Subject: Steering drive module for our new warehouse vehicles

Hello all,

We are starting a family of automated guided vehicles for pallets and need a twin-wheel steering drive module: one unit that carries, drives and steers a corner of the vehicle. We expect to take 300 a year and aim for a works cost of €3,000 each.

Each module carries 8,000 N. At the axle we need 91 N m continuously, 240 N m for starts, and at least 100 m/min. Steering needs 820 N m about the vertical axis, at least 120° each way, and a quarter turn in 2.5 s, also at standstill. The vehicle gives 48 V for motors rated at 2,250 W in all, plus 24 V. Servo drives and fuses are ours. The vehicle must stay put when power fails.

The module bolts under a flat chassis face with a 208 mm locating bore, 6 mm deep or more, and twelve M8 screws on a 232 mm circle, the first 15° from straight ahead. The bore is open for cables, with 100 mm of free height above the face. The chassis face can be set anywhere up to 420 mm above the floor. The module must turn inside a 520 mm circle, stay within 340 mm across the wheels, clear the floor by 20 mm and weigh no more than 80 kg.

Floors are concrete, often wet and dusty, with joints and ramps. With one wheel on a 20 mm step, both must still carry. Motors, sensors and gearbox need IP65. Any motor must come off without taking off the wheels or opening the gearbox.

Our works turns, mills, grinds, cuts gears, welds, and laser-cuts and bends sheet and tube. Regular suppliers do forgings, iron and light-alloy castings, extrusions, mouldings, rubber, printing, heat treatment, plating and standard drive parts.

Regards,
Vehicle engineering

The designer's answer:

## What the floor and the vehicle ask

I take a 250 mm wheel. 91 N m is then 91 / 0.125 = 728 N of push. The chosen motor can give 270 N m for short starts, so I size the structure for 2,160 N. That needs a grip of 2,160 / 8,000 = 0.27, which rubber should find on wet concrete.

100 m/min is 127 rpm at the wheel. A 20 mm step under one wheel must not lift the other. Steering must work at standstill, so the two wheels have to turn opposite ways.

## Choosing the layout

| Question | Option | Result |
|---|---|---|
| How to steer | Two driven wheels pushing against each other | 728 N × 0.1105 m = 80 N m, against 820 needed: out |
| | **One traction motor, one steering motor** | Each is sized for its own job |
| Axle | Solid | Dragging both tyres takes about 0.8 × 8,000 × 0.1105 = 707 N m at every standing turn, and wears them: out |
| | **Differential** | The wheels roll round each other |
| Traction motor | Upright over the axle | Crown wheel top 181 + motor 143 + pivot 68 + plate and slewing ring 49 = 441 mm, before any bearings: over 420 |
| | Upright, behind the tyres | 2 × (125 + 4.5 + 130 + 14) = 547 mm circle: over 520 |
| | **Upright, partly between the tyres** | About 460 mm circle with cables |
| Cables | Slip ring | Large and costly at 120 A peak, for a limited angle |
| | **One loose turn above the ring** | Takes the twist of ±140° |

The motor's place sets the track. A 130 mm frame with 4.5 mm on each side needs 139 mm between the tyres. Two 82 mm tyres then give a track of 221 mm and a width of 303 mm.

## Keeping both wheels on the floor

The axle unit rocks on a 30 mm pin along the direction of travel, 53 mm under the carrier plate. A 20 mm step tilts it by asin(20 / 221) = 5.2°. The saddle's edge meets the rear lug's bar at 7.0°.

The bushes stand 56 mm behind and 78.2 mm in front of the axle. The rear one takes 58% of 8,000 N, plus 2,160 × 274 / 134.2 = 4,410 N from the push at the floor, about 9.1 kN vertically. The steering's peak of 1.5 × 820 = 1,230 N m adds 1,230 / 0.1342 = 9.2 kN sideways, which makes 12.9 kN together. Over 30 × 24 mm that is 18 MPa. PTFE-lined bushes take this without grease.

The price is a high pivot. A side force of 8,000 × 110.5 / 274 = 3.2 kN unloads one wheel. At 119 m/min a bend of 1 m radius makes as much, so the vehicle must slow down in bends; the speed limit has to be worked out with you before release.

## Turning under load

The chassis interface is machined on the fixed slewing ring, which also carries 104 teeth of module 2.5. An 18-tooth pinion runs round it. Thirty-six 12 mm balls in four-point races take weight, tilt and tooth force in one row.

- **Torque:** 2.39 N m × 70 × 104/18 × 0.85 = 820 N m.
- **Speed:** 3,000 rpm / 404 gives 44°/s.
- **Reducer torque:** 820 / 5.78 = 142 N m, against 145 rated. At 1.5 times the current it gives 213 N m, against 260.
- **Tooth force:** 142 / 0.0225 / cos 20° = 6.7 kN, and 10 kN at the peak. This calls for the heavy-duty type, rated for 12 kN radially.

A block under the ring trips a switch at 141° and meets the plate at 145°.

## From an upright motor to a low axle

The motor shaft stands 140 mm behind the bevel shaft. A single gear pair across that distance would need a wheel of about 236 mm, which does not fit between the tyres. An idler bridges it: 17, 86 and 91 teeth of module 1, in a flat gearcase under the axle. A 10:37 bevel pair follows, for 19.8:1 in all.

- **Torque:** 5 × 19.8 × 0.92 = 91 N m. Three times the current gives 270.
- **Speed:** 3,000 / 19.8 = 151 rpm, or 119 m/min.

The bevel pair is the hardest-worked part of the drive. I estimate 990 MPa on its flanks at the rated torque and 1,700 at the peak, before load factors. It is case-hardened and lapped as a set.

Each wheel has its own pair of taper roller bearings in a carrier. The differential and bevel shaft also run in taper rollers, the idler in sealed ball bearings.

## Pieces, materials and processes at 300 a year

| Pieces | Material | Process and what it asks |
|---|---|---|
| Slewing rings | 42CrMo4 | Turned from rolled rings; races hardened and ground |
| Ball spacers | Acetal | Moulded: 34 a module is 10,200 a year |
| Carrier plate | S355 | Laser-cut, milled, ground flat for ring and lugs |
| Lugs, stop block | C45 | Milled from bar |
| Gear housing, bearing carriers, rims | Ductile iron | Sand-cast, then machined; patterns are cheap |
| Gearcase, cover | 6061-T6 | Milled from plate; all pockets open up or down |
| Spur gears, steering pinion | 16MnCr5 | Turned, hobbed, case-hardened |
| Bevel gears | 16MnCr5 | Turned, straight gaps milled, case-hardened |
| Differential case | Ductile iron | Turned from continuous-cast bar |
| Half shafts, pivot pin, idler shaft | 42CrMo4 | Turned and ground |
| Shims, cable anchor, mesh guard | DC01 | Laser-cut; anchor and mesh guard are bent |
| Cable guard | Acetal | Turned from tube |
| Filling plug, cross pin, steel washers, end spacers | 42CrMo4, 16MnCr5, C45, acetal | Turned or parted from bar |
| Differential washers | Phosphor bronze | Laser-cut |
| Tyres | Natural rubber | Vulcanised onto the rims |

The cost aim decides the gearcase process: a die for a 269 mm case would be spread over only 300 a year. Mass speaks for aluminium. Case and cover hold about a litre of metal, so iron would add over 4 kg and use up nearly half of the 10 kg in hand.

Bought parts are both servos, the reducer, rolling bearings, pivot bushes, seals, sensors, plugs and fasteners. The traction servo has a spring-applied 24 V brake. Its shaft is shortened and reamed for the pinion.

## Getting eleven cables through a turning joint

The cables pass between saddle and plate, rise through the middle of the ring and are tied to an anchor on the plate. More than 500 mm then lies free. The gap over the saddle is 21 mm and the thickest plug is 18 mm, so a motor's cable changes with the axle in place.

## Assembly and service

1. Build the differential and both wheel carriers. Close the housing with the carriers on their shims.
2. Build the gearcase, set the bevel shaft's preload from below, and bolt the case on its shim.
3. Lower the traction motor in and fill with oil.
4. Fill the slewing bearing through its filling hole and plug it. Fit plate, lugs, steering gearmotor and mesh guard.
5. Join both halves with the pivot pin, lead the cables through and bolt on the wheels.

For service the traction motor lifts out with its pinion, once the oil is drained. The mesh guard slides off forwards after two screws; the steering gearmotor then drops out after five more, its 50 mm pinion passing the plate's 60 mm bore. Shims change with the bearings in place.

## Check against the brief

| Target | Verdict |
|---|---|
| 8,000 N | To be tested; the small rubber tyres set the limit |
| 91 N m; 240 N m for starts | 91 by calculation, with nothing in hand and the 8% gear losses assumed, so not shown until measured; if it falls short, the spur ratio must rise, for which the speed has room. Starts met by calculation: 270. Bevel life to be worked out with load factors and tested |
| 100 m/min | Met: 119 |
| Steering 820 N m | 820 by calculation; the reducer has 2% left before the open mesh's own loss, so to be tested |
| 120° each way | Met: 140° |
| Quarter turn in 2.5 s | 2.05 s at full speed; with ramps, to be tested |
| 48 V, 2,250 W; 24 V | Met: 1,500 + 750 W; brakes and sensors on 24 V |
| Stays put without power | Not met when one wheel has no grip; brake fitted, holding on ramps to be tested |
| Chassis interface | Met: 208 × 6 mm spigot, twelve M8 on 232 mm |
| 420 mm height | Met: 376 |
| 100 mm free above the face | About 75 used straight ahead; with the cable loop twisted, to be tested |
| 520 mm circle | Met: about 460 |
| 340 mm width | Met: 303 |
| 20 mm floor clearance | 25 unloaded; under load to be tested |
| 80 kg | 70 without wheel brake and steering brake, which have 10 kg to share; their mass has to be worked out |
| 20 mm step | Met: 5.2° of 7.0°; the raised wheel keeps (110.5 − 274 × sin 5.2°) / 221 = 39% of the load |
| IP65 | Motors and sensors met by rating, except the traction motor's shaft end, which a weep hole opens to the outside: its maker must confirm the rating there, or it needs a seal; gearbox to be tested |
| Motor exchange | Met: wheels and gearcase cover stay on; the traction motor needs the oil drained first |
| €3,000 | Not costed, which has to be done before release; milled gearcase, straight bevels, standard servo frames and no slip ring serve it |

Trade-offs, of which the first two can't stay as they are:

- With an open differential, one wheel without grip loses both drive and brake. On a wet ramp the vehicle could run away, so one wheel must get a spring-applied 24 V brake of its own, in the hollow of its rim, which together with the motor's brake holds both wheels; its torque, cable and mass have to be worked out.
- The steering has no brake and holds its angle only under power. A power cut on the move could make the vehicle swerve, so the steering servo must have a spring-applied 24 V brake that holds even when only one wheel grips; this makes it longer and may add a cable. Full grip under one wheel turns the steering with up to 707 N m, or 707 / 404 = 1.75 N m at the motor; the brake's length, mass and cable have to be worked out.
- The steering teeth run unsealed and need grease. Their mesh could crush a finger, so a bent sheet guard on the carrier plate closes it round the pinion, to within 2 mm of the ring's teeth and of the chassis face. The widest way in that is left is 7 mm high, under the ring.
- The cable loop's life is still to be tested.

Open points, missing from the model that follows; each holds up its release:

- Wheel brake
- Steering brake

design.py (build123d, millimetres) builds the pieces and their assembly, and ends with product, the parts list, where each made piece names the folder of its shop programs. Its other words: bodies: what moves as one, the first standing still; joins: how the copies of a body hold; joints: a tree, each at 0 in the pose drawn; holds_by: the pair that keeps a setting, or hand, or load; stops: copies that meet at the end of a range; couples: gears, screws, belts and cables; cables: drawn only; order: each copy with the way it comes from, and how far; show: about six seconds of the product at work; stands: false if it is held, hung or bolted down; mounted: what a wall, door or bench holds; part_of: the larger machine; carries: the load of its use; yearly: how many are made in a year; spec: the ratings, loads, sizes and flows of such a product; drives: what moves each axis; unit: two parts of one bought reducer or screw; tolerances: datums, sizes and fits that matter, by piece. Part 1 of 3:

FILE: design.py
"""Twin-wheel servo steering drive module for an automated guided vehicle."""

import functools
import math

from build123d import *


# ---------------------------------------------------------------- sizes

# Heights above the floor
AXLE_Z = 125
COVER_Z = 25
GEARCASE_Z = 40
HOUSING_Z = 69
MOTOR_Z = 89
PIN_Z = 274
SADDLE_Z = 306
PLATE_Z = 327
PLATE_T = 10
RING_Z = 344

# Fits, threads and drills
LEAD = 0.5  # lead-in chamfer
BEARING_GRIP, CUP_GRIP = (0.01, 0.02), 0.03  # a shaft over the bearing's bore (k5 to 18, n5 above); a P7 seat under its outer ring
HUB_GRIP = 0.035  # a shaft over a spur gear's bore: the fit takes the reversing torque, and a key backs it up
SHANK_PLAY = 0.02  # the motor pinion's shank under its bore: it is set in retaining compound and pinned, which spares the motor's bearings a press
SLIP = 0.03  # a pilot or keyed seat under its bore
RUN = 0.06  # a journal under its bore
DRAFT = 1.5  # degrees, on moulded and cast walls
PITCH = {3: 0.5, 4: 0.7, 5: 0.8, 6: 1, 8: 1.25, 10: 1, 12: 1.75}
CLEAR = {3: 3.4, 4: 4.5, 5: 5.5, 6: 6.6, 8: 9}
CORE = {3: 2.5, 4: 3.3, 5: 4.2, 6: 5, 8: 6.8, 10: 9, 12: 10.2}
CAP_HEAD = {4: 7, 5: 8.5, 6: 10, 8: 13}  # ISO 4762
SOCKET = {3: 2.5, 4: 3, 5: 4, 6: 5, 8: 6}
COUNTERBORE = {6: 11, 8: 15}
SINK = 2.24  # head of an ISO 10642 screw, in diameters
DOWEL_D, DOWEL_L, DOWEL_HOLE = 6, 16, 10
DOWEL_TIGHT, DOWEL_FREE = DOWEL_D - 0.03, DOWEL_D + 0.02  # reamed in the piece that keeps the dowel, and in the piece that is lifted off
LOCK_PIN_D, LOCK_PIN_L, LOCK_PIN_HOLE = 4, 35, (4.05, 35.5)  # these lie loose in blind holes, shut in by the next piece
PORT_D, PORT_DEPTH, PORT_RING = 10, 10, (10.2, 14, 1)  # oil ports M10 x 1, with DIN 7603 rings
SHIM_T = 0.5  # chosen at assembly from 0.2 to 0.9; each lies under a screwed joint, and is changed with the bearings left in place

# Gears: module, teeth and, on bevels, mate, face, shift, pressure angle and root radius in modules
STEER_M, RING_TEETH, STEER_TEETH, STEER_BACKLASH = 2.5, 104, 18, 0.12
SPUR_M, MOTOR_TEETH, IDLER_TEETH, SPUR_TEETH, SPUR_BACKLASH = 1, 17, 86, 91, 0.07
SPLINE_M, SPLINE_TEETH, SPLINE_PLAY = 1, 18, 0.08
STEER_SPLINE_TEETH, STEER_SPLINE_PLAY = 24, 0.04  # the reducer's shaft, 25 x 1: 42 MPa on its flanks at the peak torque
# At the rated 91 N m the final pair bears 1900 N, and 990 MPa on its flanks (1700 at the peak); it is lapped as a set, which takes off too little to draw
PINION = dict(m=3, teeth=10, mate=37, face=16, shift=0.3, angle=22.5, fillet=0.3)
CROWN = dict(PINION, teeth=PINION["mate"], mate=PINION["teeth"], shift=-PINION["shift"], fillet=0.38)
PLANET = dict(m=3, teeth=10, mate=16, face=9, shift=0.2, angle=22.5, fillet=0.3)
SIDE = dict(PLANET, teeth=PLANET["mate"], mate=PLANET["teeth"], shift=-PLANET["shift"])
BEVEL_ADDENDUM, BEVEL_DEDENDUM, BEVEL_BACKLASH = 0.9, 1.1, 0.16  # stub teeth, in modules; mm off each tooth
REDUCER_RATIO = 70
STEER_X = STEER_M * (RING_TEETH + STEER_TEETH) / 2
IDLER_X = -SPUR_M * (SPUR_TEETH + IDLER_TEETH) / 2
MOTOR_X = IDLER_X - SPUR_M * (IDLER_TEETH + MOTOR_TEETH) / 2
STEER_RANGE = 140

# Slewing bearing
RING_W, SPIGOT_D, SPIGOT_H = 32, 208, 6
RACE_R, BALL_D, BALLS, RACE_ARC, RACE_PLAY, RACE_GAP = 97, 12, 36, 6.25, 0.03, 1
CHASSIS_R, CHASSIS_HOLES, CHASSIS_DEPTH = 116, 12, 11  # chassis face: 12 x M8 on 232
INNER_Z = PLATE_Z + PLATE_T
INNER_BORE, INNER_H, FOOT_D, FOOT_H = 140, 41, 200, 6
RACE_H = RING_Z + RING_W / 2 - INNER_Z
STRIP_H, STRIP_W, STRIP_DEPTH, LIP_PRESS = (11, 35), 2, 3, 0.5  # seal grooves
INNER_R, INNER_ANGLES, INNER_DEPTH = 85, (40, 60, 80, 100, 120, 160, 180, 200, 240, 260, 280, 300, 320), 14
INNER_DOWEL_R, INNER_DOWEL_ANGLES = 80, (70, 250)
FILL_D, FILL_ANGLE, FILL_PIN_R = 14, 90, 80
GREASE_ANGLE, GREASE_H, GREASE_D, GREASE_RISER = 110, 31.5, 3, (4, 35)  # from a nipple under the plate to the gap between the race and the upper seal
SPACER_D, SPACER_L, SPACER_WEB, SPACER_BORE, END_SPACER_T = 10, 7, 4.85, 3, 3.9
BLOCK_R, BLOCK_HALF, BLOCK_T = (112, 130), 15, 12
BLOCK_SCREW_R, BLOCK_SCREW_ANGLE, BLOCK_DOWEL_ANGLE, BLOCK_DEPTH = 120, 9, 3, 12

# Carrier plate
PLATE_D, PLATE_BORE, STEP_X, STEP_H = 220, 76, -74, 6
EAR_R, NECK_ANGLE, WING_R, WING_ANGLE = 43, 20, (131.5, 148), 39
SWITCH_ANGLE, SWITCH_R, SWITCH_SIZE, SWITCH_HOLES = 24, WING_R[0], (24, 10, 6.5), (8, 17)
SWITCH_SEAT = (11, 3)  # a slot that keeps the ring's teeth out of the switch's field
HOME_AT, HOME_TOP, HOME_L, TARGET_DEPTH = (109, 28), 1, 26, 10
GUARD_BORE, GUARD_D, GUARD_T, GUARD_R, GUARD_SCREWS = 68, 98, 4, 44, 4
ANCHOR_T, ANCHOR_X, ANCHOR_W, ANCHOR_H, ANCHOR_STRIP, ANCHOR_WAIST = 2, -15.5, 18, 21, 10, (14, 5)
MESH_T, MESH_R, MESH_TOP, MESH_GAP = 1.5, 41, 37, 2  # mesh guard: sheet, inner radius about the pinion, top over the plate (2 under the chassis face), gap to the ring's teeth
MESH_FOOT = (147, 48, 10)  # where a foot's screw stands, and the foot's width

# Rocking joint
PIN_D, PIN_FLAT, PIN_FLAT_L = 30, 1.5, 12
PULLER_D, PULLER_DEPTH = 12, 20  # in the pin's front end, by which it is drawn once the gearmotor is off
LUG_T, LUG_R, LUG_NECK, LUG_FILLET = 28, 35, 37, 4
BAR_HALF, BAR_T, HEAD_T = 64, 15, 11  # the rear lug's bar; how far the front lug's head reaches over the saddle
LUG_TOP = PLATE_Z - PIN_Z
LUG_DEPTH, LUG_MOUTH = 18, 31
BUSH_D, BUSH_L, BUSH_FLANGE, BUSH_T, BUSH_END_PLAY = 34, 24, 42, 2, 0.2  # ISO 3547, PTFE-lined: it needs no grease, and bears 40 kN swinging against 13 at the peak
BUSH_SEAT, BUSH_GAP = BUSH_L + 0.2, BUSH_T + BUSH_END_PLAY
BUSH_CHAMFER = BUSH_T  # at the seat's mouth: it clears the bend under the bush's flange
WIPER_D, WIPER_L = 33.2, 2.6  # room for an O-ring behind each bush, which keeps the floor's dirt out

# Gear housing with its saddle
HOUSING_X, HOUSING_W, EDGE = (-72, 64), 104, 1
RECESS_R, RECESS_TOP = 39.5, 43
RECESS_X = HOUSING_X[0] + LUG_T + BUSH_GAP
REAR_LUG_X, FRONT_LUG_X = HOUSING_X[0] + LUG_T, HOUSING_X[1] + BUSH_GAP  # their inner faces
LOCK_X, LOCK_MOUTH, LOCK_MOUTH_DEPTH = sum(HOUSING_X) / 2, 8.2, 16
BOSS_D, BOSS_Y, CARRIER_D, CARRIER_R, CARRIER_ANGLES, CARRIER_DEPTH = 124, 57.5, 68, 52, (30, 150, 210, 330), 17
ROOM_X, ROOM_W, ROOM_STEPS, ROOM_R = 58, 92, ((50, 61), (-34, 101), 123), 6  # cored room, about the axle
POST_AT, POST_TOP, POST_R = (36, 31), 36, 4  # corner posts, in which all screw holes end blind
FOOT_SCREWS = [(x, y) for x in (-46, 46) for y in (-41, 41)]
FOOT_DOWELS, FOOT_DEPTH = [(57, -45), (-57, 45)], 19
FILLER_AT, BREATHER_AT = (-40, -10), (-18, 78)  # in the front face, about the axle; the oil, 0.4 l, stands at the filler's edge
REAR_LUG_SCREWS = [(REAR_LUG_X - LUG_T / 2, y) for y in (-52, -18, 18, 52)]
REAR_LUG_DOWELS = [(REAR_LUG_X - LUG_T / 2, y) for y in (-35, 35)]
FRONT_LUG_SCREWS = [(FRONT_LUG_X + LUG_T / 2, y) for y in (-24, 0, 24)]
FRONT_LUG_DOWELS = [(FRONT_LUG_X - 4, y) for y in (-28, 28)]

# Low gearcase and its cover
CASE_X, CASE_R, SEAT_T, SEAT_R = -189, 5, 14, 12
COVER_T = GEARCASE_Z - COVER_Z
GEAR_ROOM_D, PINION_ROOM_D, GEAR_ROOM_H = 95, 40, 17.5
HUB_Z, HUB_L, HUB_D, HUB_EDGE, HUB_BORE = 43, 12, 26, 1.5, 16
SPUR_W, SPUR_WEB, SPUR_DISH = 14, 5, 54  # both faces are dished, so that the bearings' shoulders reach in
NEST_D, NEST_Z = 48, (45, 52.5)  # the bearings' bosses in the cover and in the case
# The bevel shaft's bearings stand back to back: their load centres lie 32 apart, and the mesh 12 beyond the upper one.
LOWER_Z, UPPER_Z, LOWER_MOUTH, UPPER_MOUTH = 42.5, 55, 30, 34  # the cups' backs; their shoulders' bores clear the cages and leave a ledge for a drift
END_D, END_T, END_DEPTH, END_SHIM, END_CAP = 21, 3.5, 10, (8, 14), (37, 5, 1.3)  # washer and shim that set their preload, under a sealing cap
RELIEF_D, RELIEF_H, IDLER_FLOAT = 26, 1, 0.3
VENT_D, VENT_AT = 8, [(-35, -20), (-35, 20)]  # through the gear room's roof: oil runs down, and air rises to the breather
WEEP_D, WEEP_Z = 5, 69  # drains the dry well over the motor's seal to the left side
SHIM_WINDOW = (112, 60)
COVER_SCREWS = [(x, y * side) for x, y in ((-178, 42), (-130, 43), (55, 22)) for side in (-1, 1)]
COVER_DOWELS, COVER_DEPTH = [(-174, 0), (55, 0)], 14
DOWEL_ZONE, SEAT_ZONE = 0.03, 0.025  # position tolerances of these dowels' holes and of the bevel shaft's two seats
DRAIN_AT, DRAIN_SEAT = (IDLER_X / 2, 0), (16, 4)
PINION_Z, PINION_W, SHANK_D, SHANK_L, SHANK_PIN, SHANK_PIN_AT = 41.5, 16, 14, 20, (4, 20), 13  # motor pinion
SPUR_KEY = (5, 12, 3, 2.3)  # DIN 6885 A: width, length, depth in the shaft and in the hub

# Differential and axle, measured from the middle of the axle
DIFF_D, DIFF_BORE, DIFF_FLOOR, DIFF_BACK, DIFF_SHOULDER = 76, 52, 20, 26.5, (38, 27.5)
POCKET, POCKET_R = (55, 39), 6.5
DIFF_R, DIFF_SCREW_ANGLES, DIFF_DOWEL_ANGLES, DIFF_DEPTH = 32, (65, 115, 245, 295), (90, 270), 16
WINDOW_D, WINDOW_Z = 16, 4  # two windows dip into the oil at each turn
CROSS_D, CROSS_L, CROSS_PIN_R, CROSS_FLAT, CROSS_FLAT_SPAN = 10, 75, 32.5, 0.6, (14, 28)  # the flats lead it under the planets
WASHER_T, SIDE_HUB, SIDE_WASHER_D, PLANET_WASHER_D = 1, (25, 23), 42, 24
STEM_D, STEM_BORE, THREAD_Y, NUT_T = 20, 20.5, (46, 56, 59), 9
SPLINE_Y, NECK_D, NECK_R = (12, 25, 39), 15.4, 2  # the neck lets the hob run out
INNER_CUP_Y, OUTER_CONE_Y, NOSE_D, NOSE_Y, WEB_D, FLANGE_T = 72, 96, 76, 104, 41, 10
CAGE_DEPTH, OUTBOARD_CAGE_D, DIFF_CAGE_D = 2.5, 54, 49  # reliefs behind the cups, for the cages and for a puller's claws
ORING_Y, ORING_CORD, ORING_GROOVE = 52, 2, (64.8, 2.8)
HUB_FLANGE_D, HUB_FLANGE_Y, PILOT_Y = 90, (106, 119), 129

# Wheels
TYRE_D, TYRE_W, TRACK, TYRE_CAMBER, SHOULDER_R = 250, 82, 221, 2, 8
RIM_D, RIM_W, RIM_CROWN = 192, 79, 5  # the raised middle keys the rubber
DISH_D, DISH_Y, SPOT_D, SPOT_Y, WHEEL_BORE, DRUM_D = 168, 133, 101, 131, 31, 180
WHEEL_R, WHEEL_BOLTS, WHEEL_TURN, EJECT_ANGLES = 37, 8, 27, (22.5, 202.5)
NOTCHES, NOTCH_W, NOTCH_DEPTH, NOTCH_KNEE, NOTCH_END, NOTCH_HOOK, NOTCH_FOOT, TYRE_TURN = 18, 11, 6, 21, 9, 5, 113, 13.5

# Steering pinion and reducer (80 mm planetary: 60 spigot, 8 x M6 on 70, shaft 30 with a spline 25 x 27)
REDUCER_D, REDUCER_CAP, REDUCER_L, REDUCER_FLANGE, REDUCER_SPIGOT, REDUCER_R, REDUCER_SINK = 80, 13, 88, 10.5, (60, 6.5), 35, 3
REDUCER_HOLES, REDUCER_ANGLES = 8, (-90, -45, 0, 45, 90)  # the five that lie outside the ring's teeth are used, where a key reaches them from above
# The tooth force, 6.7 kN rated and 10 at the peak, puts 13 and 20 kN on the upper of two 32006 (C0 44 kN), and 100 and 150 MPa of bending on the spline's root.
OUTPUT_CUPS, OUTPUT_D, OUTPUT_SHOULDER, OUTPUT_END = (-15.5, -12.5), 30, 13, 40
STEER_PINION_W = 30
CAP_D, CAP_T = 30, 4

# Servos: square frame, width of a side, flange, stator and rear cover lengths, spigot, bolt circle, shaft, stator bores
TRACTION = dict(frame=130, side=86, flange=14.5, body=92, cover=36.5, corner=SEAT_R, spigot=(110, 6), circle=145, hole=9, shaft=(22, MOTOR_Z - PINION_Z - PINION_W), stator=(112, 66), boxes=((74, 33, 14, 80.5), (33, 23, 12, 129)))
STEERING = dict(frame=80, side=48, flange=10, body=78, cover=18, corner=4, spigot=(70, 3), circle=90, hole=5.5, shaft=(19, 30), stator=(62, 38), boxes=((26, 22, 11, 62), (22, 14, 9, 97)))
RIBS, RIB_PITCH, RIB_GROOVE = 15, 4, (2.4, 2.5)

# Bought bearings and seals: bore, outside, width; taper rollers also cone and cup width, roller, count and cone geometry
BALL_BEARING = (15, 35, 11)
TAPER = {
    "30202": dict(bore=15, od=35, t=11.75, b=11, c=10, roller=4.7, n=14, angle=13.134, lean=11.067, apex=-57.987, s=65.118, grams=(16, 34)),
    "30203": dict(bore=17, od=40, t=13.25, b=12, c=11, roller=5.4, n=14, angle=13.134, lean=11.054, apex=-66.056, s=74.325, grams=(25, 50)),
    "32005": dict(bore=25, od=47, t=15, b=15, c=11.5, roller=5.2, n=19, angle=15.996, lean=13.995, apex=-65.17, s=74.429, grams=(36, 74)),
    "32006": dict(bore=30, od=55, t=17, b=17, c=13, roller=5.9, n=19, angle=15.996, lean=14.064, apex=-76.837, s=87.448, grams=(56, 114)),
    "30206": dict(bore=30, od=62, t=17.25, b=16, c=14, roller=7.5, n=16, angle=13.856, lean=11.927, apex=-100.123, s=111.295, grams=(76, 154)),
}
LOWER, UPPER, INBOARD, DIFF, OUTBOARD = TAPER.values()
MOTOR_SEAL, AXLE_SEAL = (22, 35, 7), (40, 62, 7)  # the motor's pinion passes through its seal
DIFF_END = DIFF_SHOULDER[1] + DIFF["t"]
IDLER_BORE = BALL_BEARING[1]  # H7, so that the idler floats and the cover slips off
LOWER_BORE, UPPER_BORE, INBOARD_BORE, DIFF_CUP_BORE, OUTBOARD_BORE = (size["od"] - CUP_GRIP for size in TAPER.values())

# Harness: the bundle's stations (body, middle, heading, the way in which three cables lie side by side)
LEAD_D, SIGNAL_D, SENSOR_D, LEAD_PITCH = 7, 6, 3.5, 7.1
STATIONS = [
    ("housing", (-195, -57, 204), (0.2, -0.1, 1), (-0.75, 0.66, 0.2)),
    ("housing", (-176, -63, 248), (0.8, -0.12, 0.6), (-0.55, 0.3, 0.8)),
    ("housing", (-139, -65, 263), (0.94, -0.02, 0.34), (-0.34, 0, 0.94)),
    ("housing", (-54, -85, 293), (0.83, 0, 0.56), (-0.53, 0.3, 0.79)),
    ("turret", (-6, -54, PLATE_Z - LEAD_PITCH / 2), (0, 1, 0), (-1, 0, 0)),
    ("turret", (-4, -14, 327), (0, 0.72, 0.7), (-1, 0, 0)),
    ("turret", (-4, -4, 354), (0, 0, 1), (-1, 0, 0)),
    # From the anchor on, over 500 mm lie free in one loose turn that takes the steering's twist; it is listed with the ring, but follows the turret in part
    ("ring", (-16, 32, 394), (-0.32, 0.94, 0.08), (-0.95, -0.32, 0)),
    ("ring", (-4, 78, 395), (0.72, 0.7, 0), (-0.7, 0.72, 0)),
    ("ring", (52, 72, 395), (0.8, -0.6, 0), (0.6, 0.8, 0)),
    ("ring", (60, 12, 390), (-0.25, -0.93, -0.28), (0.96, -0.26, 0)),
    ("ring", (31, -39, 371), (-0.72, -0.68, -0.12), (0.6, -0.55, -0.55)),
    ("ring", (-18, -51, 375), (-0.9, 0, 0.42), (-0.42, -0.25, -0.88)),
    ("ring", (-46, -46, 403), (-0.42, 0.35, 0.84), (-0.9, -0.1, -0.42)),
    ("ring", (-55, -16, 429), (0, 0.92, 0.38), (-1, 0, -0.1)),
    ("ring", (-46, 26, 434), (0.3, 0.95, -0.08), (-0.95, 0.3, 0)),
]
PLACES = [(1, 0.5), (0, 0.5), (-1, 0.5), (-1, -0.5), (0, -0.5), (1, -0.5)]  # round the bundle
TWIST = {0: 1, 3: 2, 5: 1, 6: 1}  # places by which it is turned at these stations
BUNDLE_TIES, RISER, LOOP_TIES = (2, 3), 6, (13, 15)  # at the riser the turret's cables join it, and all are tied to the anchor
FLAT_RUN, FLAT_ORDER, TIE_HOLE = 4, (2, 1, 3, 0, 4, 5), 5  # over the saddle its cables lie side by side, tied up to the plate, and stay clear at full rock
# Each cable ends in a keyed plug of its own, thin enough to pass between saddle and plate: across and long, or wide, thick and long
POWER_PLUG, ENCODER_PLUG, SENSOR_PLUG, STEERING_PLUG = (18, 55), (15, 45), (10, 33), (34, 16, 45)
PLUGS_AT, PLUG_PITCH = (-44, 104, 422), 20

UP, DOWN = (Align.CENTER, Align.CENTER, Align.MIN), (Align.CENTER, Align.CENTER, Align.MAX)


# ---------------------------------------------------------------- drawing aids


def polar(r, angle):
    return r * math.cos(math.radians(angle)), r * math.sin(math.radians(angle))


def spaced(r, count, first=0):
    return [polar(r, first + 360 * k / count) for k in range(count)]


def C(size):
    return "chamfer", size


def R(size):
    return "round", size


def corners(points):
    """A closed outline as (x, y, radius of the arc that arrives there; + turns left), from points that may carry C() or R()."""
    out = []
    for before, point, after in zip([points[-1], *points], points, [*points[1:], points[0]]):
        if len(point) == 2:
            out.append((*point, 0))
            continue
        at, (kind, size) = Vector(*point[:2]), point[2]
        back, on = ((Vector(*p[:2]) - at).normalized() for p in (before, after))
        leg = size if kind == "chamfer" else size / math.tan(math.radians(back.get_angle(on)) / 2)
        a, b = at + back * leg, at + on * leg
        out += [(a.X, a.Y, 0), (b.X, b.Y, 0 if kind == "chamfer" else math.copysign(size, on.cross(back).Z))]
    return out


def outline(points, plane=Plane.XZ):
    path = corners(points)
    with BuildSketch(plane) as sketch:
        with BuildLine():
            for a, b in zip([path[-1], *path], path):
                if b[2]:
                    RadiusArc(a[:2], b[:2], -b[2])
                elif math.dist(a[:2], b[:2]) > 1e-6:
                    Line(a[:2], b[:2])
        make_face()
    return sketch.sketch


def hole(d, depth, lead=0):
    """A hole down from the present locations."""
    Cylinder(d / 2, depth, align=DOWN, mode=Mode.SUBTRACT)
    if lead:
        Cone(d / 2, d / 2 + lead, lead, align=DOWN, mode=Mode.SUBTRACT)


def tapped(d, depth):
    """A blind thread, drilled two pitches deeper."""
    hole(CORE[d], depth + 2 * PITCH[d])
    hole(d, depth)


def pilot_drill(d):
    """The stock drill that goes before a reamer."""
    return round(d - 0.22, 1)


def dowel_hole(d=DOWEL_FREE, depth=DOWEL_HOLE):
    hole(pilot_drill(d), depth + 1)
    hole(d, depth, 0.3)


def countersunk(d, depth):
    hole(CLEAR[d], depth, (SINK * d - CLEAR[d]) / 2)


def on(points, z, flip=False):
    """Locations on a level face; flip for one that looks down."""
    return Locations(*[Pos(x, y, z) * Rot(180 * flip, 0, 0) for x, y in points])


def sharp_edges(part):
    def normals(edge):
        return [face.normal_at(edge @ 0.5) for face in part.faces() if edge in face.edges()]
    return [edge for edge in part.edges() if Vector.dot(*normals(edge)) < 0.9]


def involute(angle):
    return math.tan(angle) - angle


def tooth_flank(m, teeth, backlash, tip=1, root=1.25):
    """(radius, half the tooth's angle) from root to tip of a 20 degree involute."""
    r = m * teeth / 2
    base, low, high = r * math.cos(math.radians(20)), r - root * m, r + tip * m
    half = lambda at: math.degrees((math.pi * m / 2 - backlash) / 2 / r + involute(math.radians(20)) - involute(math.acos(min(base / at, 1))))
    start = max(low, base)
    return [(at, half(at)) for at in [low] * (low < base) + [start, 0.55 * start + 0.45 * high, high]]


def gear_outline(m, teeth, backlash, z=0, **depths):
    """Spur teeth, the first on +x."""
    flank = tooth_flank(m, teeth, backlash, **depths)
    edges = []
    for k in range(teeth):
        middle = 360 * k / teeth
        for side in (-1, 1):
            points = [(*polar(r, middle + side * a), z) for r, a in flank]
            edges += [Edge.make_three_point_arc(*points[-3:])] + [Edge.make_line(*points[:2])] * (len(points) > 3)
        for (r, a), centre in ((flank[-1], middle), ((flank[0][0], 180 / teeth - flank[0][1]), middle + 180 / teeth)):
            edges.append(Edge.make_three_point_arc(*[(*polar(r, centre + side * a), z) for side in (-1, 0, 1)]))
    face = Face(Wire(edges))
    return face if face.normal_at().Z > 0 else -face


def spline_bore(teeth=SPLINE_TEETH, play=SPLINE_PLAY, tip=1.1, root=0.8):
    """The broached hole that takes a spline; as it stands, a half shaft's."""
    flank = tooth_flank(SPLINE_M, teeth, -play / 2, tip, root)
    return [polar(r, 360 * k / teeth + side * a) for k in range(teeth) for side in (-1, 1) for r, a in flank[::-side]]


def bevel_cones(gear):
    """Cone distance, and the pitch, root and tip angles from the axis. The apex is the gear's origin."""
    far = gear["m"] * math.hypot(gear["teeth"], gear["mate"]) / 2
    pitch = math.atan2(gear["teeth"], gear["mate"])
    return far, pitch, pitch - math.atan(gear["m"] * (BEVEL_DEDENDUM - gear["shift"]) / far), pitch + math.atan(gear["m"] * (BEVEL_ADDENDUM + gear["shift"]) / far)


def bevel_rim(gear):
    """The blank's corners (r, z): under the root and at the tip of the toe, then at the tip and under the root of the heel."""
    far, pitch, root, tip = bevel_cones(gear)

    def corner(along, angle, under=0):
        up = along * math.tan(angle - pitch) - under
        return along * math.sin(pitch) + up * math.cos(pitch), along * math.cos(pitch) - up * math.sin(pitch)

    near = far - gear["face"]
    return [corner(near, root, 0.3), corner(near, tip), corner(far, tip), corner(far, root, 0.3)]


def bevel_flank(gear, share):
    """The ray from the apex along one flank of the gap on +x, at that share of the tooth's height: a spherical involute."""
    far, pitch, root, tip = bevel_cones(gear)
    pressure = math.radians(gear["angle"])
    base = math.asin(math.sin(pitch) * math.cos(pressure))
    roll = lambda a: math.acos(math.cos(a) / math.cos(base)) / math.sin(base) - math.acos(math.tan(base) / math.tan(a)) if a > base else 0
    tooth = (math.pi / 2 + 2 * gear["shift"] * math.tan(pressure) - BEVEL_BACKLASH / gear["m"]) / gear["teeth"]
    angle = root + share * (tip - root)
    gap = math.pi / gear["teeth"] - tooth - roll(pitch) + roll(angle)
    return Vector(math.sin(angle) * math.cos(gap), math.sin(angle) * math.sin(gap), math.cos(angle))


def bevel_side(gear, on_fillet, on_flank, top=1):
    """One side of the gap on +x, at a cone distance of 1: so many points round the root radius, and so many on up the flank."""
    far, pitch, _, _ = bevel_cones(gear)
    middle, up, r = Vector(math.sin(pitch), 0, math.cos(pitch)), Vector(math.cos(pitch), 0, -math.sin(pitch)), gear["fillet"] * gear["m"] / far
    flank = lambda share: bevel_flank(gear, share) / bevel_flank(gear, share).dot(middle)
    low, high = 0, 0.4
    while high - low > 1e-9:  # where a circle that stands on the root touches the flank
        share = (low + high) / 2
        inward = middle.cross(flank(share + 1e-4) - flank(share)).normalized()
        inward *= -math.copysign(1, inward.Y)
        centre = flank(share) + inward * r
        low, high = (share, high) if (centre - flank(0)).dot(up) < r else (low, share)
    fillet_points = [centre - (up * (1 - t) + inward * t).normalized() * r for t in (k / (on_fillet - 1) for k in range(on_fillet))]
    return fillet_points, [flank(share + (top - share) * k / (on_flank - 1)) for k in range(on_flank)]


def bevel_gaps(gear):
    """The gaps between a bevel gear's teeth."""
    far, pitch, _, _ = bevel_cones(gear)
    side, wires = bevel_side(gear, 3, 9, top=1.15), []
    for along in (far - gear["face"] - 2, far + 1):
        (arc, left), (other_arc, right) = ([[Vector(p.X, way * p.Y, p.Z) * along for p in points] for points in side] for way in (1, -1))
        over = Vector(math.cos(pitch), 0, -math.sin(pitch)) * gear["m"]
        lid = [left[-1], left[-1] + over, right[-1] + over, right[-1]]
        wires.append(Wire([Edge.make_three_point_arc(*arc), Edge.make_spline(left), *(Edge.make_line(a, b) for a, b in zip(lid, lid[1:])), Edge.make_spline(right[::-1]),
                           Edge.make_three_point_arc(*other_arc[::-1]), Edge.make_line(other_arc[0], arc[0])]))
    gap = Solid.make_loft(wires, ruled=True)
    return [Rot(0, 0, 360 * k / gear["teeth"]) * gap for k in range(gear["teeth"])]


def hub_keyway(bore, key, z, length):
    """An open keyway towards +x."""
    with Locations((0, 0, z)):
        Box(bore / 2 + key[3], key[0], length, align=(Align.MIN, Align.CENTER, Align.MIN), mode=Mode.SUBTRACT)


def shaft_keyway(d, key, z):
    """The floor of a closed keyway towards +x, about height z."""
    with BuildSketch(Plane((d / 2 - key[2], 0, z), x_dir=(0, 0, 1), z_dir=(1, 0, 0))) as slot:
        SlotOverall(key[1], key[0])
    return slot.sketch


# ---------------------------------------------------------------- slewing bearing

RING_TIP, RING_BORE_R, INNER_OUT_R = STEER_M * (RING_TEETH + 2) / 2, RACE_R + RACE_GAP / 2, RACE_R - RACE_GAP / 2
RING_PROFILE = [(RING_BORE_R, 0, C(LEAD)), (RING_TIP, 0, C(1)), (RING_TIP, RING_W, C(1)), (SPIGOT_D / 2, RING_W), (SPIGOT_D / 2, RING_W + SPIGOT_H, C(1)), (RING_BORE_R, RING_W + SPIGOT_H, C(LEAD))]
CHASSIS_AT = spaced(CHASSIS_R, CHASSIS_HOLES, 180 / CHASSIS_HOLES)
BLOCK_SCREWS = [polar(BLOCK_SCREW_R, 180 + side * BLOCK_SCREW_ANGLE) for side in (-1, 1)]
BLOCK_DOWELS = [polar(BLOCK_SCREW_R, 180 + side * BLOCK_DOWEL_ANGLE) for side in (-1, 1)]
RACE_OFFSET = (RACE_ARC - BALL_D / 2 - RACE_PLAY) * math.cos(math.radians(45))


def race_section(level, way):
    """Two arcs that meet a ball at 45 degrees; way is 1 in the outer ring and -1 in the inner."""
    with BuildSketch(Plane.XZ) as section:
        for side, mode in ((1, Mode.ADD), (-1, Mode.INTERSECT)):
            with Locations((RACE_R - way * RACE_OFFSET, level + side * RACE_OFFSET)):
                Circle(RACE_ARC, mode=mode)
    return section.sketch


def make_slewing_gear_ring():
    with BuildPart() as ring:
        revolve(outline(RING_PROFILE), Axis.Z)
        revolve(race_section(RING_W / 2, 1), Axis.Z, mode=Mode.SUBTRACT)
        with on(CHASSIS_AT, RING_W):
            tapped(8, CHASSIS_DEPTH)
        with on(BLOCK_SCREWS, 0, True):
            tapped(6, BLOCK_DEPTH)
        with on(BLOCK_DOWELS, 0, True):
            hole(DOWEL_FREE, DOWEL_HOLE, 0.3)
        with on([HOME_AT], 0, True):
            tapped(5, TARGET_DEPTH)
        extrude(gear_outline(STEER_M, RING_TEETH, STEER_BACKLASH, z=-1, tip=1.1), 2 * RING_W, mode=Mode.INTERSECT)
    return ring.part


INNER_PROFILE = [(INNER_BORE / 2, 0, C(1)), (FOOT_D / 2, 0, C(LEAD)), (FOOT_D / 2, FOOT_H, C(LEAD)), (INNER_OUT_R, FOOT_H), (INNER_OUT_R, INNER_H, C(LEAD)), (INNER_BORE / 2, INNER_H, C(1))]
INNER_SCREWS = [polar(INNER_R, a) for a in INNER_ANGLES]
INNER_DOWELS = [polar(INNER_DOWEL_R, a) for a in INNER_DOWEL_ANGLES]
NIPPLE_AT = polar(INNER_R, GREASE_ANGLE)


def radial(angle, r=0, level=RACE_H):
    """In the inner ring, z pointing outward."""
    return Rot(0, 0, angle) * Pos(r, 0, level) * Rot(0, 90, 0)


def make_slewing_inner_ring():
    with BuildPart() as ring:
        revolve(outline(INNER_PROFILE), Axis.Z)
        revolve(race_section(RACE_H, -1), Axis.Z, mode=Mode.SUBTRACT)
        with BuildSketch(Plane.XZ):
            with Locations(*[(INNER_OUT_R, z) for z in STRIP_H]):
                Rectangle(2 * STRIP_DEPTH, STRIP_W)
        revolve(axis=Axis.Z, mode=Mode.SUBTRACT)
        with Locations(radial(FILL_ANGLE, RACE_R)):
            hole(FILL_D, RACE_R / 2)
        with Locations(radial(GREASE_ANGLE, RACE_R, GREASE_H)):
            hole(GREASE_D, RACE_R - INNER_R)
        with on([NIPPLE_AT], 0, True):
            hole(*GREASE_RISER)
        with on([NIPPLE_AT], GREASE_RISER[1], True):
            Cone(0, GREASE_RISER[0] / 2, 0.3 * GREASE_RISER[0], align=DOWN, mode=Mode.SUBTRACT)
        with on([polar(FILL_PIN_R, FILL_ANGLE)], 0, True):
            hole(*LOCK_PIN_HOLE, 0.3)
        with on(INNER_SCREWS, 0, True):
            tapped(6, INNER_DEPTH)
        with on(INNER_DOWELS, 0, True):
            hole(DOWEL_FREE, DOWEL_HOLE, 0.3)
    return ring.part


FILL_R = (FILL_D - SLIP) / 2
FILL_PROFILE = [(0, INNER_BORE / 2), (FILL_R, INNER_BORE / 2, C(LEAD)), (FILL_R, RACE_R - 2, C(0.3)), (0, RACE_R - 2)]
FILL_RELIEF = 0.1  # the plug's part of the race carries no load


def make_filling_plug():
    with BuildPart() as plug:
        revolve(outline(FILL_PROFILE), Axis.Z)
        Torus(RACE_R - FILL_RELIEF, BALL_D / 2, rotation=(0, 90, 0), mode=Mode.SUBTRACT)
        with Locations((0, 0, FILL_PIN_R)):
            Cylinder(LOCK_PIN_HOLE[0] / 2, FILL_D, rotation=(0, 90, 0), mode=Mode.SUBTRACT)
    return plug.part


def make_ball_spacer():
    cup = BALL_D / 2 + 0.2
    with BuildPart() as spacer:
        with BuildSketch(Plane.XZ):
            half = [(SPACER_BORE / 2, SPACER_L / 2), (SPACER_D / 2 - SPACER_L / 2 * math.tan(math.radians(DRAFT)), SPACER_L / 2)]
            Polygon(*[(r, -z) for r, z in half], (SPACER_D / 2, 0), *half[::-1], align=None)
            with Locations(*[(0, side * (SPACER_WEB / 2 + cup)) for side in (-1, 1)]):
                Circle(cup, mode=Mode.SUBTRACT)
        revolve(axis=Axis.Z)
    return spacer.part


def make_end_spacer():
    """Flat, so that the last ball slips in between two of them."""
    return flat_ring(SPACER_BORE, SPACER_D, END_SPACER_T)


def sector(radii, first, last, corner):
    with BuildSketch() as sketch:
        Circle(radii[1])
        Circle(radii[0], mode=Mode.SUBTRACT)
        Polygon((0, 0), polar(2 * radii[1], first), polar(2 * radii[1], last), align=None, mode=Mode.INTERSECT)
        fillet([v for v in sketch.vertices() if abs(v.Y) > 1], corner)
    return sketch.sketch


def block_outline():
    return sector(BLOCK_R, 180 - BLOCK_HALF, 180 + BLOCK_HALF, 2.5)


def make_stop_block():
    with BuildPart() as block:
        extrude(block_outline(), BLOCK_T)
        with on(BLOCK_SCREWS, 0, True):
            hole(CLEAR[6], BLOCK_T)
            hole(COUNTERBORE[6], 6)
        with on(BLOCK_DOWELS, BLOCK_T):
            dowel_hole(DOWEL_TIGHT, DOWEL_L / 2 + 0.5)
    return block.part


# ---------------------------------------------------------------- carrier plate and steering drive

REDUCER_SCREWS = [(STEER_X + x, y) for x, y in (polar(REDUCER_R, a) for a in REDUCER_ANGLES)]
TIE_HALF = len(PLACES) * LEAD_PITCH / 2
TIE_HOLES = [(STATIONS[FLAT_RUN][1][0] + side * (TIE_HALF + 0.6), STATIONS[FLAT_RUN][1][1]) for side in (-1, 1)]
SWITCH_SCREWS = [polar(SWITCH_R + r, side * SWITCH_ANGLE) for side in (-1, 1) for r in SWITCH_HOLES]
GUARD_AT = spaced(GUARD_R, GUARD_SCREWS, 180 / GUARD_SCREWS)
MESH_SCREWS = [(MESH_FOOT[0], side * MESH_FOOT[1]) for side in (-1, 1)]
SWITCH_FLOOR, SEAT_SPAN = PLATE_T - SWITCH_SEAT[1], (SWITCH_R - 10, SWITCH_R + SWITCH_SIZE[0] + 20)
PLATE_DOWELS = INNER_DOWELS + REAR_LUG_DOWELS + FRONT_LUG_DOWELS


def plate_outline():
    """A disc with an ear for the reducer. The stop block swings in behind each wing, up to the ear's neck."""
    tip = Vector(*polar(WING_R[1], WING_ANGLE)) - Vector(STEER_X, 0)
    x, y = polar(EAR_R, math.degrees(math.atan2(tip.Y, tip.X) - math.acos(EAR_R / tip.length)))
    with BuildSketch() as plate:
        with BuildLine():
            ThreePointArc((-PLATE_D / 2, 0), (0, PLATE_D / 2), polar(PLATE_D / 2, NECK_ANGLE))
            Line(polar(PLATE_D / 2, NECK_ANGLE), polar(WING_R[0], NECK_ANGLE))
            RadiusArc(polar(WING_R[0], NECK_ANGLE), polar(WING_R[0], WING_ANGLE), -WING_R[0])
            Polyline(polar(WING_R[0], WING_ANGLE), polar(WING_R[1], WING_ANGLE), (STEER_X + x, y))
            RadiusArc((STEER_X + x, y), (STEER_X + EAR_R, 0), EAR_R)
            mirror(about=Plane.XZ)
        make_face()
        fillet([v for v in plate.vertices() if 0 < v.X < STEER_X], 3)
    return plate.sketch


def make_carrier_plate():
    with BuildPart() as plate:
        extrude(plate_outline(), PLATE_T)
        with Locations((STEP_X, 0, 0)):
            Box(PLATE_D, PLATE_D, STEP_H, align=(Align.MAX, Align.CENTER, Align.MIN), mode=Mode.SUBTRACT)
        with Locations(*[Rot(0, 0, side * SWITCH_ANGLE) * Pos(SEAT_SPAN[0], 0, SWITCH_FLOOR) for side in (-1, 1)]):
            Box(SEAT_SPAN[1] - SEAT_SPAN[0], *SWITCH_SEAT, align=(Align.MIN, Align.CENTER, Align.MIN), mode=Mode.SUBTRACT)
        with on([(0, 0)], PLATE_T):
            hole(PLATE_BORE, PLATE_T, LEAD)
        with on([(STEER_X, 0)], 0, True):
            hole(REDUCER_SPIGOT[0], PLATE_T, LEAD)
        with on(INNER_SCREWS, 0, True):
            hole(CLEAR[6], PLATE_T)
        with on([p for p in INNER_SCREWS if p[0] > STEP_X], 0, True):
            hole(COUNTERBORE[6], STEP_H)
        with on(REDUCER_SCREWS, PLATE_T):
            hole(CLEAR[6], PLATE_T)
            hole(COUNTERBORE[6], REDUCER_SINK)
        with on(REAR_LUG_SCREWS + FRONT_LUG_SCREWS, PLATE_T):
            countersunk(8, PLATE_T)
        for d, points in ((DOWEL_TIGHT, PLATE_DOWELS), (3, SWITCH_SCREWS), (4, GUARD_AT + MESH_SCREWS), (6, [NIPPLE_AT]), (8, [HOME_AT]), (TIE_HOLE, TIE_HOLES)):
            with on(points, PLATE_T):
                hole(d, PLATE_T)
    return plate.part


GUARD_PROFILE = [(GUARD_BORE / 2, -PLATE_T, R(3)), (PLATE_BORE / 2 - 0.1, -PLATE_T, C(LEAD)), (PLATE_BORE / 2 - 0.1, 0), (GUARD_D / 2, 0), (GUARD_D / 2, GUARD_T, C(LEAD)), (GUARD_BORE / 2, GUARD_T, R(3))]


def make_cable_guard():
    with BuildPart() as guard:
        revolve(outline(GUARD_PROFILE), Axis.Z)
        with on(GUARD_AT, GUARD_T):
            hole(CLEAR[4], GUARD_T)
    return guard.part


ANCHOR_SCREWS = [p for p in GUARD_AT if p[0] < 0]
ANCHOR_Y, ANCHOR_TIE_H, ANCHOR_BEND = STATIONS[RISER][1][1], STATIONS[RISER][1][2] - INNER_Z - GUARD_T, 2 * ANCHOR_T


def anchor_foot(end):
    """The strip between two of the guard's screws, with a tongue as far as x = end."""
    (x, y), half = ANCHOR_SCREWS[0], ANCHOR_STRIP / 2
    low, high = ANCHOR_Y - ANCHOR_W / 2, ANCHOR_Y + ANCHOR_W / 2
    return [(end, high), (x + half, high, R(2)), (x + half, y + half, R(3)), (x - half, y + half, R(3)), (x - half, -y - half, R(3)), (x + half, -y - half, R(3)), (x + half, low, R(2)), (end, low)]


def anchor_tongue():
    """(y, height) from the bend up, with a waist for the tie."""
    half, (waist, notch) = ANCHOR_W / 2, ANCHOR_WAIST
    side = [(half, ANCHOR_BEND), (half, ANCHOR_TIE_H - notch / 2), (waist / 2, ANCHOR_TIE_H - notch / 2), (waist / 2, ANCHOR_TIE_H + notch / 2), (half, ANCHOR_TIE_H + notch / 2), (half, ANCHOR_H, R(3))]
    return [(ANCHOR_Y - y, *rest) for y, *rest in mirrored(side)]


def make_cable_anchor():
    with BuildPart() as anchor:
        extrude(outline(anchor_foot(ANCHOR_X - ANCHOR_BEND), Plane.XY), ANCHOR_T, dir=(0, 0, 1))
        revolve(anchor.faces().sort_by(Axis.X)[-1], Axis((ANCHOR_X - ANCHOR_BEND, 0, ANCHOR_BEND), (0, -1, 0)), 90)
        extrude(outline(anchor_tongue(), Plane.YZ.offset(ANCHOR_X)), ANCHOR_T, dir=(-1, 0, 0))
        with on(ANCHOR_SCREWS, ANCHOR_T):
            hole(CLEAR[4], ANCHOR_T)
    return anchor.part


MESH_BEND = 2 * MESH_T


def make_mesh_guard():
    """A wall round the steering pinion, open towards the ring, with a foot on either side. Its origin is level with the wall's lower edge."""
    r, (x, y, width) = MESH_R, MESH_FOOT
    inside = outline([(0, -r), (STEER_X + r, -r, R(r)), (STEER_X + r, r, R(r)), (0, r)], Plane.XY)
    foot = [(r, 1), (r, -MESH_BEND, R(MESH_BEND)), (y + width / 2, -MESH_BEND), (y + width / 2, MESH_T - MESH_BEND), (r + MESH_T, MESH_T - MESH_BEND, R(MESH_T)), (r + MESH_T, 1)]
    with BuildPart() as guard:
        with BuildSketch():
            add(inside)
            offset(amount=MESH_T)
            add(inside, mode=Mode.SUBTRACT)
            Circle(RING_TIP + MESH_GAP, mode=Mode.SUBTRACT)
        extrude(amount=MESH_TOP - MESH_BEND)
        for side in (-1, 1):
            extrude(outline([(side * across, *rest) for across, *rest in foot], Plane.YZ.offset(x)), width / 2, both=True)
        with on(MESH_SCREWS, MESH_T - MESH_BEND):
            hole(CLEAR[4], MESH_T)
    return guard.part


STEER_TIP, STEER_HUB_L = STEER_M * (STEER_TEETH + 2) / 2, OUTPUT_END - OUTPUT_SHOULDER + 0.5
STEER_SPLINE = spline_bore(STEER_SPLINE_TEETH, STEER_SPLINE_PLAY, tip=0.6, root=0.45)
STEER_BORE_R = SPLINE_M * (STEER_SPLINE_TEETH / 2 - 0.45) - 0.15
STEER_PINION_PROFILE = [(STEER_BORE_R, 0, C(1.5)), (STEER_TIP, 0, C(0.8)), (STEER_TIP, STEER_PINION_W, C(0.8)), (CAP_D / 2 + 0.5, STEER_PINION_W, C(LEAD)), (CAP_D / 2 + 0.5, STEER_HUB_L), (STEER_BORE_R, STEER_HUB_L)]


def make_steering_pinion():
    with BuildPart() as pinion:
        extrude(gear_outline(STEER_M, STEER_TEETH, STEER_BACKLASH, tip=1.1), STEER_PINION_W)
        revolve(outline(STEER_PINION_PROFILE), Axis.Z, mode=Mode.INTERSECT)
        extrude(outline(STEER_SPLINE, Plane.XY), STEER_PINION_W, mode=Mode.SUBTRACT)
    return pinion.part


def washer_profile(screw, d, t):
    """For a countersunk screw in a shaft's end."""
    return [(CLEAR[screw] / 2, 0), (d / 2, 0), (d / 2, t, C(LEAD)), (SINK * screw / 2, t), (CLEAR[screw] / 2, t - (SINK * screw - CLEAR[screw]) / 2)]


CAP_PROFILE, END_PROFILE = washer_profile(6, CAP_D, CAP_T), washer_profile(5, END_D, END_T)


def make_pinion_washer():
    with BuildPart() as washer:
        revolve(outline(CAP_PROFILE), Axis.Z)
    return washer.part


# ---------------------------------------------------------------- rocking joint: a lug's origin is on the pin, at its inner face

BAR_UNDER = LUG_TOP - BAR_T


def u_shape(r, half, top):
    """The lower corner of an outline that is round about the pin and flares up to (half, top)."""
    lean = math.acos(r / math.hypot(half, top)) - math.atan2(top, half)
    return r * math.tan(math.pi / 4 - lean / 2), -r, R(r)


def mirrored(side):
    return side + [(-p[0], *p[1:]) for p in side[::-1]]


REAR_LUG_OUTLINE = mirrored([u_shape(LUG_R, LUG_NECK, BAR_UNDER), (LUG_NECK, BAR_UNDER, R(LUG_FILLET + 0.2)), (BAR_HALF, BAR_UNDER), (BAR_HALF, LUG_TOP)])
FRONT_LUG_OUTLINE = mirrored([u_shape(LUG_R, LUG_NECK, BAR_UNDER), (LUG_NECK, BAR_UNDER), (LUG_NECK, LUG_TOP)])


def lug_bore(way):
    with Locations(Rot(0, -90 * way, 0)):
        hole(BUSH_D, BUSH_SEAT, BUSH_CHAMFER)
        hole(WIPER_D, BUSH_SEAT + WIPER_L)
        hole(LUG_MOUTH, LUG_T)


def make_rear_lug():
    with BuildPart() as lug:
        extrude(outline(REAR_LUG_OUTLINE, Plane.YZ), LUG_T, dir=(-1, 0, 0))
        lug_bore(-1)
        with on([(x - REAR_LUG_X, y) for x, y in REAR_LUG_SCREWS if abs(y) < LUG_NECK], LUG_TOP):
            tapped(8, LUG_DEPTH)
        with on([(x - REAR_LUG_X, y) for x, y in REAR_LUG_SCREWS if abs(y) > LUG_NECK], LUG_TOP):
            hole(8, BAR_T)
        with on([(x - REAR_LUG_X, y) for x, y in REAR_LUG_DOWELS], LUG_TOP):
            dowel_hole()
    return lug.part


def make_front_lug():
    with BuildPart() as lug:
        extrude(outline(FRONT_LUG_OUTLINE, Plane.YZ), LUG_T, dir=(1, 0, 0))
        with Locations((0, 0, LUG_TOP)):
            Box(HEAD_T, 2 * LUG_NECK, BAR_T, align=(Align.MAX, Align.CENTER, Align.MAX))
        lug_bore(1)
        with on([(x - FRONT_LUG_X, y) for x, y in FRONT_LUG_SCREWS], LUG_TOP):
            tapped(8, LUG_DEPTH)
        with on([(x - FRONT_LUG_X, y) for x, y in FRONT_LUG_DOWELS], LUG_TOP):
            dowel_hole()
    return lug.part


PIN_L, PIN_R = FRONT_LUG_X + LUG_T - HOUSING_X[0], (PIN_D - SLIP) / 2
PIN_FLAT_AT = LOCK_X - HOUSING_X[0]
PIN_PROFILE = [(0, 0), (PIN_R, 0, C(LEAD)), (PIN_R, PIN_L, C(1)), (0, PIN_L)]


def make_pivot_pin():
    with BuildPart() as pin:
        revolve(outline(PIN_PROFILE), Axis.Z)
        with Locations((0, PIN_FLAT - PIN_D / 2, PIN_FLAT_AT)):  # for the set screw
            Box(PIN_D, PIN_D, PIN_FLAT_L, align=(Align.CENTER, Align.MAX, Align.CENTER), mode=Mode.SUBTRACT)
        with on([(0, 0)], PIN_L):
            tapped(PULLER_D, PULLER_DEPTH)
    return pin.part


# ---------------------------------------------------------------- gear housing: its origin is the middle of the axle

BOTTOM, TOP, PIVOT = HOUSING_Z - AXLE_Z, SADDLE_Z - AXLE_Z, PIN_Z - AXLE_Z
CARRIER_AT = [polar(CARRIER_R, a) for a in CARRIER_ANGLES]
RECESS_OUTLINE = [(y, z + PIVOT, *rest) for y, z, *rest in mirrored([u_shape(RECESS_R, RECESS_TOP, TOP - PIVOT), (RECESS_TOP, TOP - PIVOT), (RECESS_TOP, TOP - PIVOT + 20)])]


def housing_room(below):
    """The cored room for the differential, from a level under the housing."""
    (front, front_z), (rear, rear_z), roof = ROOM_STEPS
    r = R(ROOM_R + 2)
    with BuildPart() as room:
        extrude(outline([(-ROOM_X, below), (ROOM_X, below), (ROOM_X, front_z - 8, r), (front, front_z + 4, r), (front, roof, r), (rear, roof, r), (rear, rear_z, r), (-ROOM_X, rear_z, r)]), ROOM_W / 2, both=True)
        fillet([e for f in room.faces().filter_by(Axis.Y) for e in f.edges() if e.center().Z > below + 1], ROOM_R - 2)
        with BuildPart(mode=Mode.SUBTRACT) as posts:
            with Locations(*[(x * (POST_AT[0] + 20), y * (POST_AT[1] + 20), below) for x in (-1, 1) for y in (-1, 1)]):
                Box(40, 40, POST_TOP - below, align=UP)
            fillet([e for e in posts.edges() if e.center().Z > below + 1], POST_R)
        fillet([e for e in sharp_edges(room.part) if e.center().Z > below + 1], POST_R - 1)
    return room.part

def make_gear_housing():
    with BuildPart() as housing:
        with Locations((LOCK_X, 0, BOTTOM)):
            Box(HOUSING_X[1] - HOUSING_X[0], HOUSING_W, TOP - BOTTOM, align=UP)
        chamfer([e for f in housing.faces().filter_by(Axis.Y) for e in f.edges() if e.center().Z > BOTTOM + 1], EDGE)
        with BuildSketch(Plane.XZ):
            Circle(BOSS_D / 2)
            with Locations((0, BOTTOM)):
                Rectangle(BOSS_D, BOSS_D, align=(Align.CENTER, Align.MAX), mode=Mode.SUBTRACT)
        extrude(amount=BOSS_Y, both=True)
        add(housing_room(BOTTOM - 10), mode=Mode.SUBTRACT)
        extrude(outline(RECESS_OUTLINE, Plane.YZ.offset(RECESS_X)), LUG_T + BUSH_GAP, dir=(-1, 0, 0), mode=Mode.SUBTRACT)
        with Locations(Pos(RECESS_X, 0, PIVOT) * Rot(0, -90, 0)):
            hole(PIN_D, HOUSING_X[1] - RECESS_X, 1)
        with Locations(Pos(LOCK_X, -HOUSING_W / 2, PIVOT) * Rot(90, 0, 0)):
            hole(8, HOUSING_W / 2)
            hole(LOCK_MOUTH, LOCK_MOUTH_DEPTH)
        for side in (-1, 1):
            with Locations(Rot(90 * side, 0, 0)):
                with on([(0, 0)], BOSS_Y):
                    hole(CARRIER_D, BOSS_Y, 1)
                with on(CARRIER_AT, BOSS_Y):
                    tapped(8, CARRIER_DEPTH)
        with on(FOOT_SCREWS, BOTTOM, True):
            tapped(8, FOOT_DEPTH)
        with on(FOOT_DOWELS, BOTTOM, True):
            dowel_hole()
        with Locations(*[Pos(HOUSING_X[1], y, z) * Rot(0, 90, 0) for y, z in (FILLER_AT, BREATHER_AT)]):
            hole(CORE[PORT_D], HOUSING_X[1] - POST_AT[0] + 1)
            hole(PORT_D, PORT_DEPTH)
    return housing.part


# ---------------------------------------------------------------- gearcase: its origin is on the bevel shaft, in the joint with the cover

CASE_H, SEAT_H = HOUSING_Z - SHIM_T - GEARCASE_Z, MOTOR_Z - GEARCASE_Z
SEAT_FRONT = MOTOR_X + TRACTION["frame"] / 2
HUB_BOTTOM = HUB_Z - GEARCASE_Z
HUB_TOP = HUB_BOTTOM + HUB_L
IDLER_FLOOR, IDLER_SEAT = HUB_TOP + BALL_BEARING[2] + IDLER_FLOAT, HUB_BOTTOM - BALL_BEARING[2]
NEST_TOP, NEST_UNDER, LOWER_BACK, UPPER_BACK, WEEP_H = (z - GEARCASE_Z for z in (*NEST_Z, LOWER_Z, UPPER_Z, WEEP_Z))
SHAFTS, SEAL_BACK = [(0, 0), (IDLER_X, 0)], GEAR_ROOM_H + MOTOR_SEAL[2] + 0.5  # the seal's lip lies just over the roof of the flooded gear room
MOTOR_SCREWS = [(MOTOR_X + x, y) for x, y in spaced(TRACTION["circle"] / 2, 4, 45)]
SPIGOT_DEPTH = TRACTION["spigot"][1] + 0.5
CASE_OUTLINE = [(x, y * HOUSING_W / 2, R(CASE_R)) for x, y in ((CASE_X, -1), (HOUSING_X[1], -1), (HOUSING_X[1], 1), (CASE_X, 1))]
SEAT_OUTLINE = [(MOTOR_X + x * TRACTION["frame"] / 2, y * TRACTION["frame"] / 2, R(SEAT_R)) for x, y in ((-1, -1), (1, -1), (1, 1), (-1, 1))]


def gear_room():
    with BuildSketch() as room:
        with Locations(*SHAFTS):
            Circle(GEAR_ROOM_D / 2)
        with Locations((MOTOR_X, 0)):
            Circle(PINION_ROOM_D / 2)
        fillet([v for v in room.vertices() if abs(v.Y) > 1], 3)
    return room.sketch


def make_gearcase():
    with BuildPart() as case:
        extrude(outline(CASE_OUTLINE, Plane.XY), SEAT_H - SEAT_T)
        with Locations((SEAT_FRONT, 0, CASE_H)):
            Box(-CASE_X, HOUSING_W, SEAT_H, align=(Align.MIN, Align.CENTER, Align.MIN), mode=Mode.SUBTRACT)
        extrude(outline(SEAT_OUTLINE, Plane.XY.offset(SEAT_H - SEAT_T)), SEAT_T)
        extrude(gear_room(), GEAR_ROOM_H, mode=Mode.SUBTRACT)
        with on(SHAFTS, GEAR_ROOM_H):
            Cylinder(NEST_D / 2, GEAR_ROOM_H - NEST_UNDER, align=DOWN)
        with on([(0, 0)], CASE_H):
            hole(UPPER_BORE, CASE_H - UPPER_BACK, LEAD)
            hole(UPPER_MOUTH, CASE_H)
        with on([(IDLER_X, 0)], NEST_UNDER, True):
            hole(IDLER_BORE, IDLER_FLOOR - NEST_UNDER, LEAD)
            hole(RELIEF_D, IDLER_FLOOR + RELIEF_H - NEST_UNDER)
        with on([(MOTOR_X, 0)], SEAT_H):
            hole(TRACTION["spigot"][0], SPIGOT_DEPTH, LEAD)
            hole(RELIEF_D, SEAT_H)
        with on([(MOTOR_X, 0)], GEAR_ROOM_H, True):
            hole(MOTOR_SEAL[1], SEAL_BACK - GEAR_ROOM_H, LEAD)
        with Locations(Pos(MOTOR_X, HOUSING_W / 2, WEEP_H) * Rot(-90, 0, 0)):
            hole(WEEP_D, HOUSING_W / 2)
        with on(VENT_AT, CASE_H):
            hole(VENT_D, CASE_H)
        with on(MOTOR_SCREWS, SEAT_H):
            tapped(8, SEAT_T)
        with on(FOOT_SCREWS, CASE_H):
            hole(CLEAR[8], CASE_H)
        with on(FOOT_DOWELS, CASE_H):
            dowel_hole(DOWEL_TIGHT)
        with on(COVER_SCREWS, 0, True):
            tapped(6, COVER_DEPTH)
        with on(COVER_DOWELS, 0, True):
            dowel_hole(DOWEL_TIGHT)
    return case.part


SHIM_OUTLINE = [(x, y * HOUSING_W / 2, R(CASE_R)) for x, y in ((HOUSING_X[0], -1), (HOUSING_X[1], -1), (HOUSING_X[1], 1), (HOUSING_X[0], 1))]
WINDOW_OUTLINE = [(x * SHIM_WINDOW[0] / 2, y * SHIM_WINDOW[1] / 2, R(CASE_R)) for x, y in ((-1, -1), (1, -1), (1, 1), (-1, 1))]
SHIM_HOLES = [(CLEAR[8], FOOT_SCREWS), (CLEAR[6], FOOT_DOWELS)]


def make_gearcase_shim():
    """Between gearcase and housing: it sets the bevel pinion's mounting distance."""
    with BuildPart() as shim:
        extrude(outline(SHIM_OUTLINE, Plane.XY), SHIM_T)
        extrude(outline(WINDOW_OUTLINE, Plane.XY), SHIM_T, mode=Mode.SUBTRACT)
        for d, points in SHIM_HOLES:
            with on(points, SHIM_T):
                hole(d, SHIM_T)
    return shim.part


def make_gearcase_cover():
    with BuildPart() as cover:
        extrude(outline(CASE_OUTLINE, Plane.XY), -COVER_T)
        with on(SHAFTS, 0):
            Cylinder(NEST_D / 2, NEST_TOP, align=UP)
        with on([(0, 0)], -COVER_T, True):
            hole(*END_CAP[:2], LEAD)
            hole(LOWER_MOUTH, COVER_T + NEST_TOP)
        with on([(0, 0)], END_CAP[1] - COVER_T, True):
            hole(LOWER_BORE, LOWER_BACK + COVER_T - END_CAP[1], LEAD)
        with on([(IDLER_X, 0)], NEST_TOP):
            hole(IDLER_BORE, NEST_TOP - IDLER_SEAT, LEAD)
            hole(RELIEF_D, NEST_TOP - IDLER_SEAT + RELIEF_H)
        with on(COVER_DOWELS, 0):
            dowel_hole()
        for d, points in ((6, COVER_SCREWS), (8, FOOT_SCREWS)):
            with on(points, -COVER_T, True):
                hole(CLEAR[d], COVER_T)
                hole(COUNTERBORE[d], d + 0.5)
        with on([DRAIN_AT], -COVER_T, True):
            hole(PORT_D, COVER_T)
            hole(*DRAIN_SEAT)
    return cover.part


MOTOR_TIP, SHANK_R, MOTOR_PINION_L = SPUR_M * (MOTOR_TEETH + 2) / 2, (SHANK_D - SHANK_PLAY) / 2, PINION_W + SHANK_L
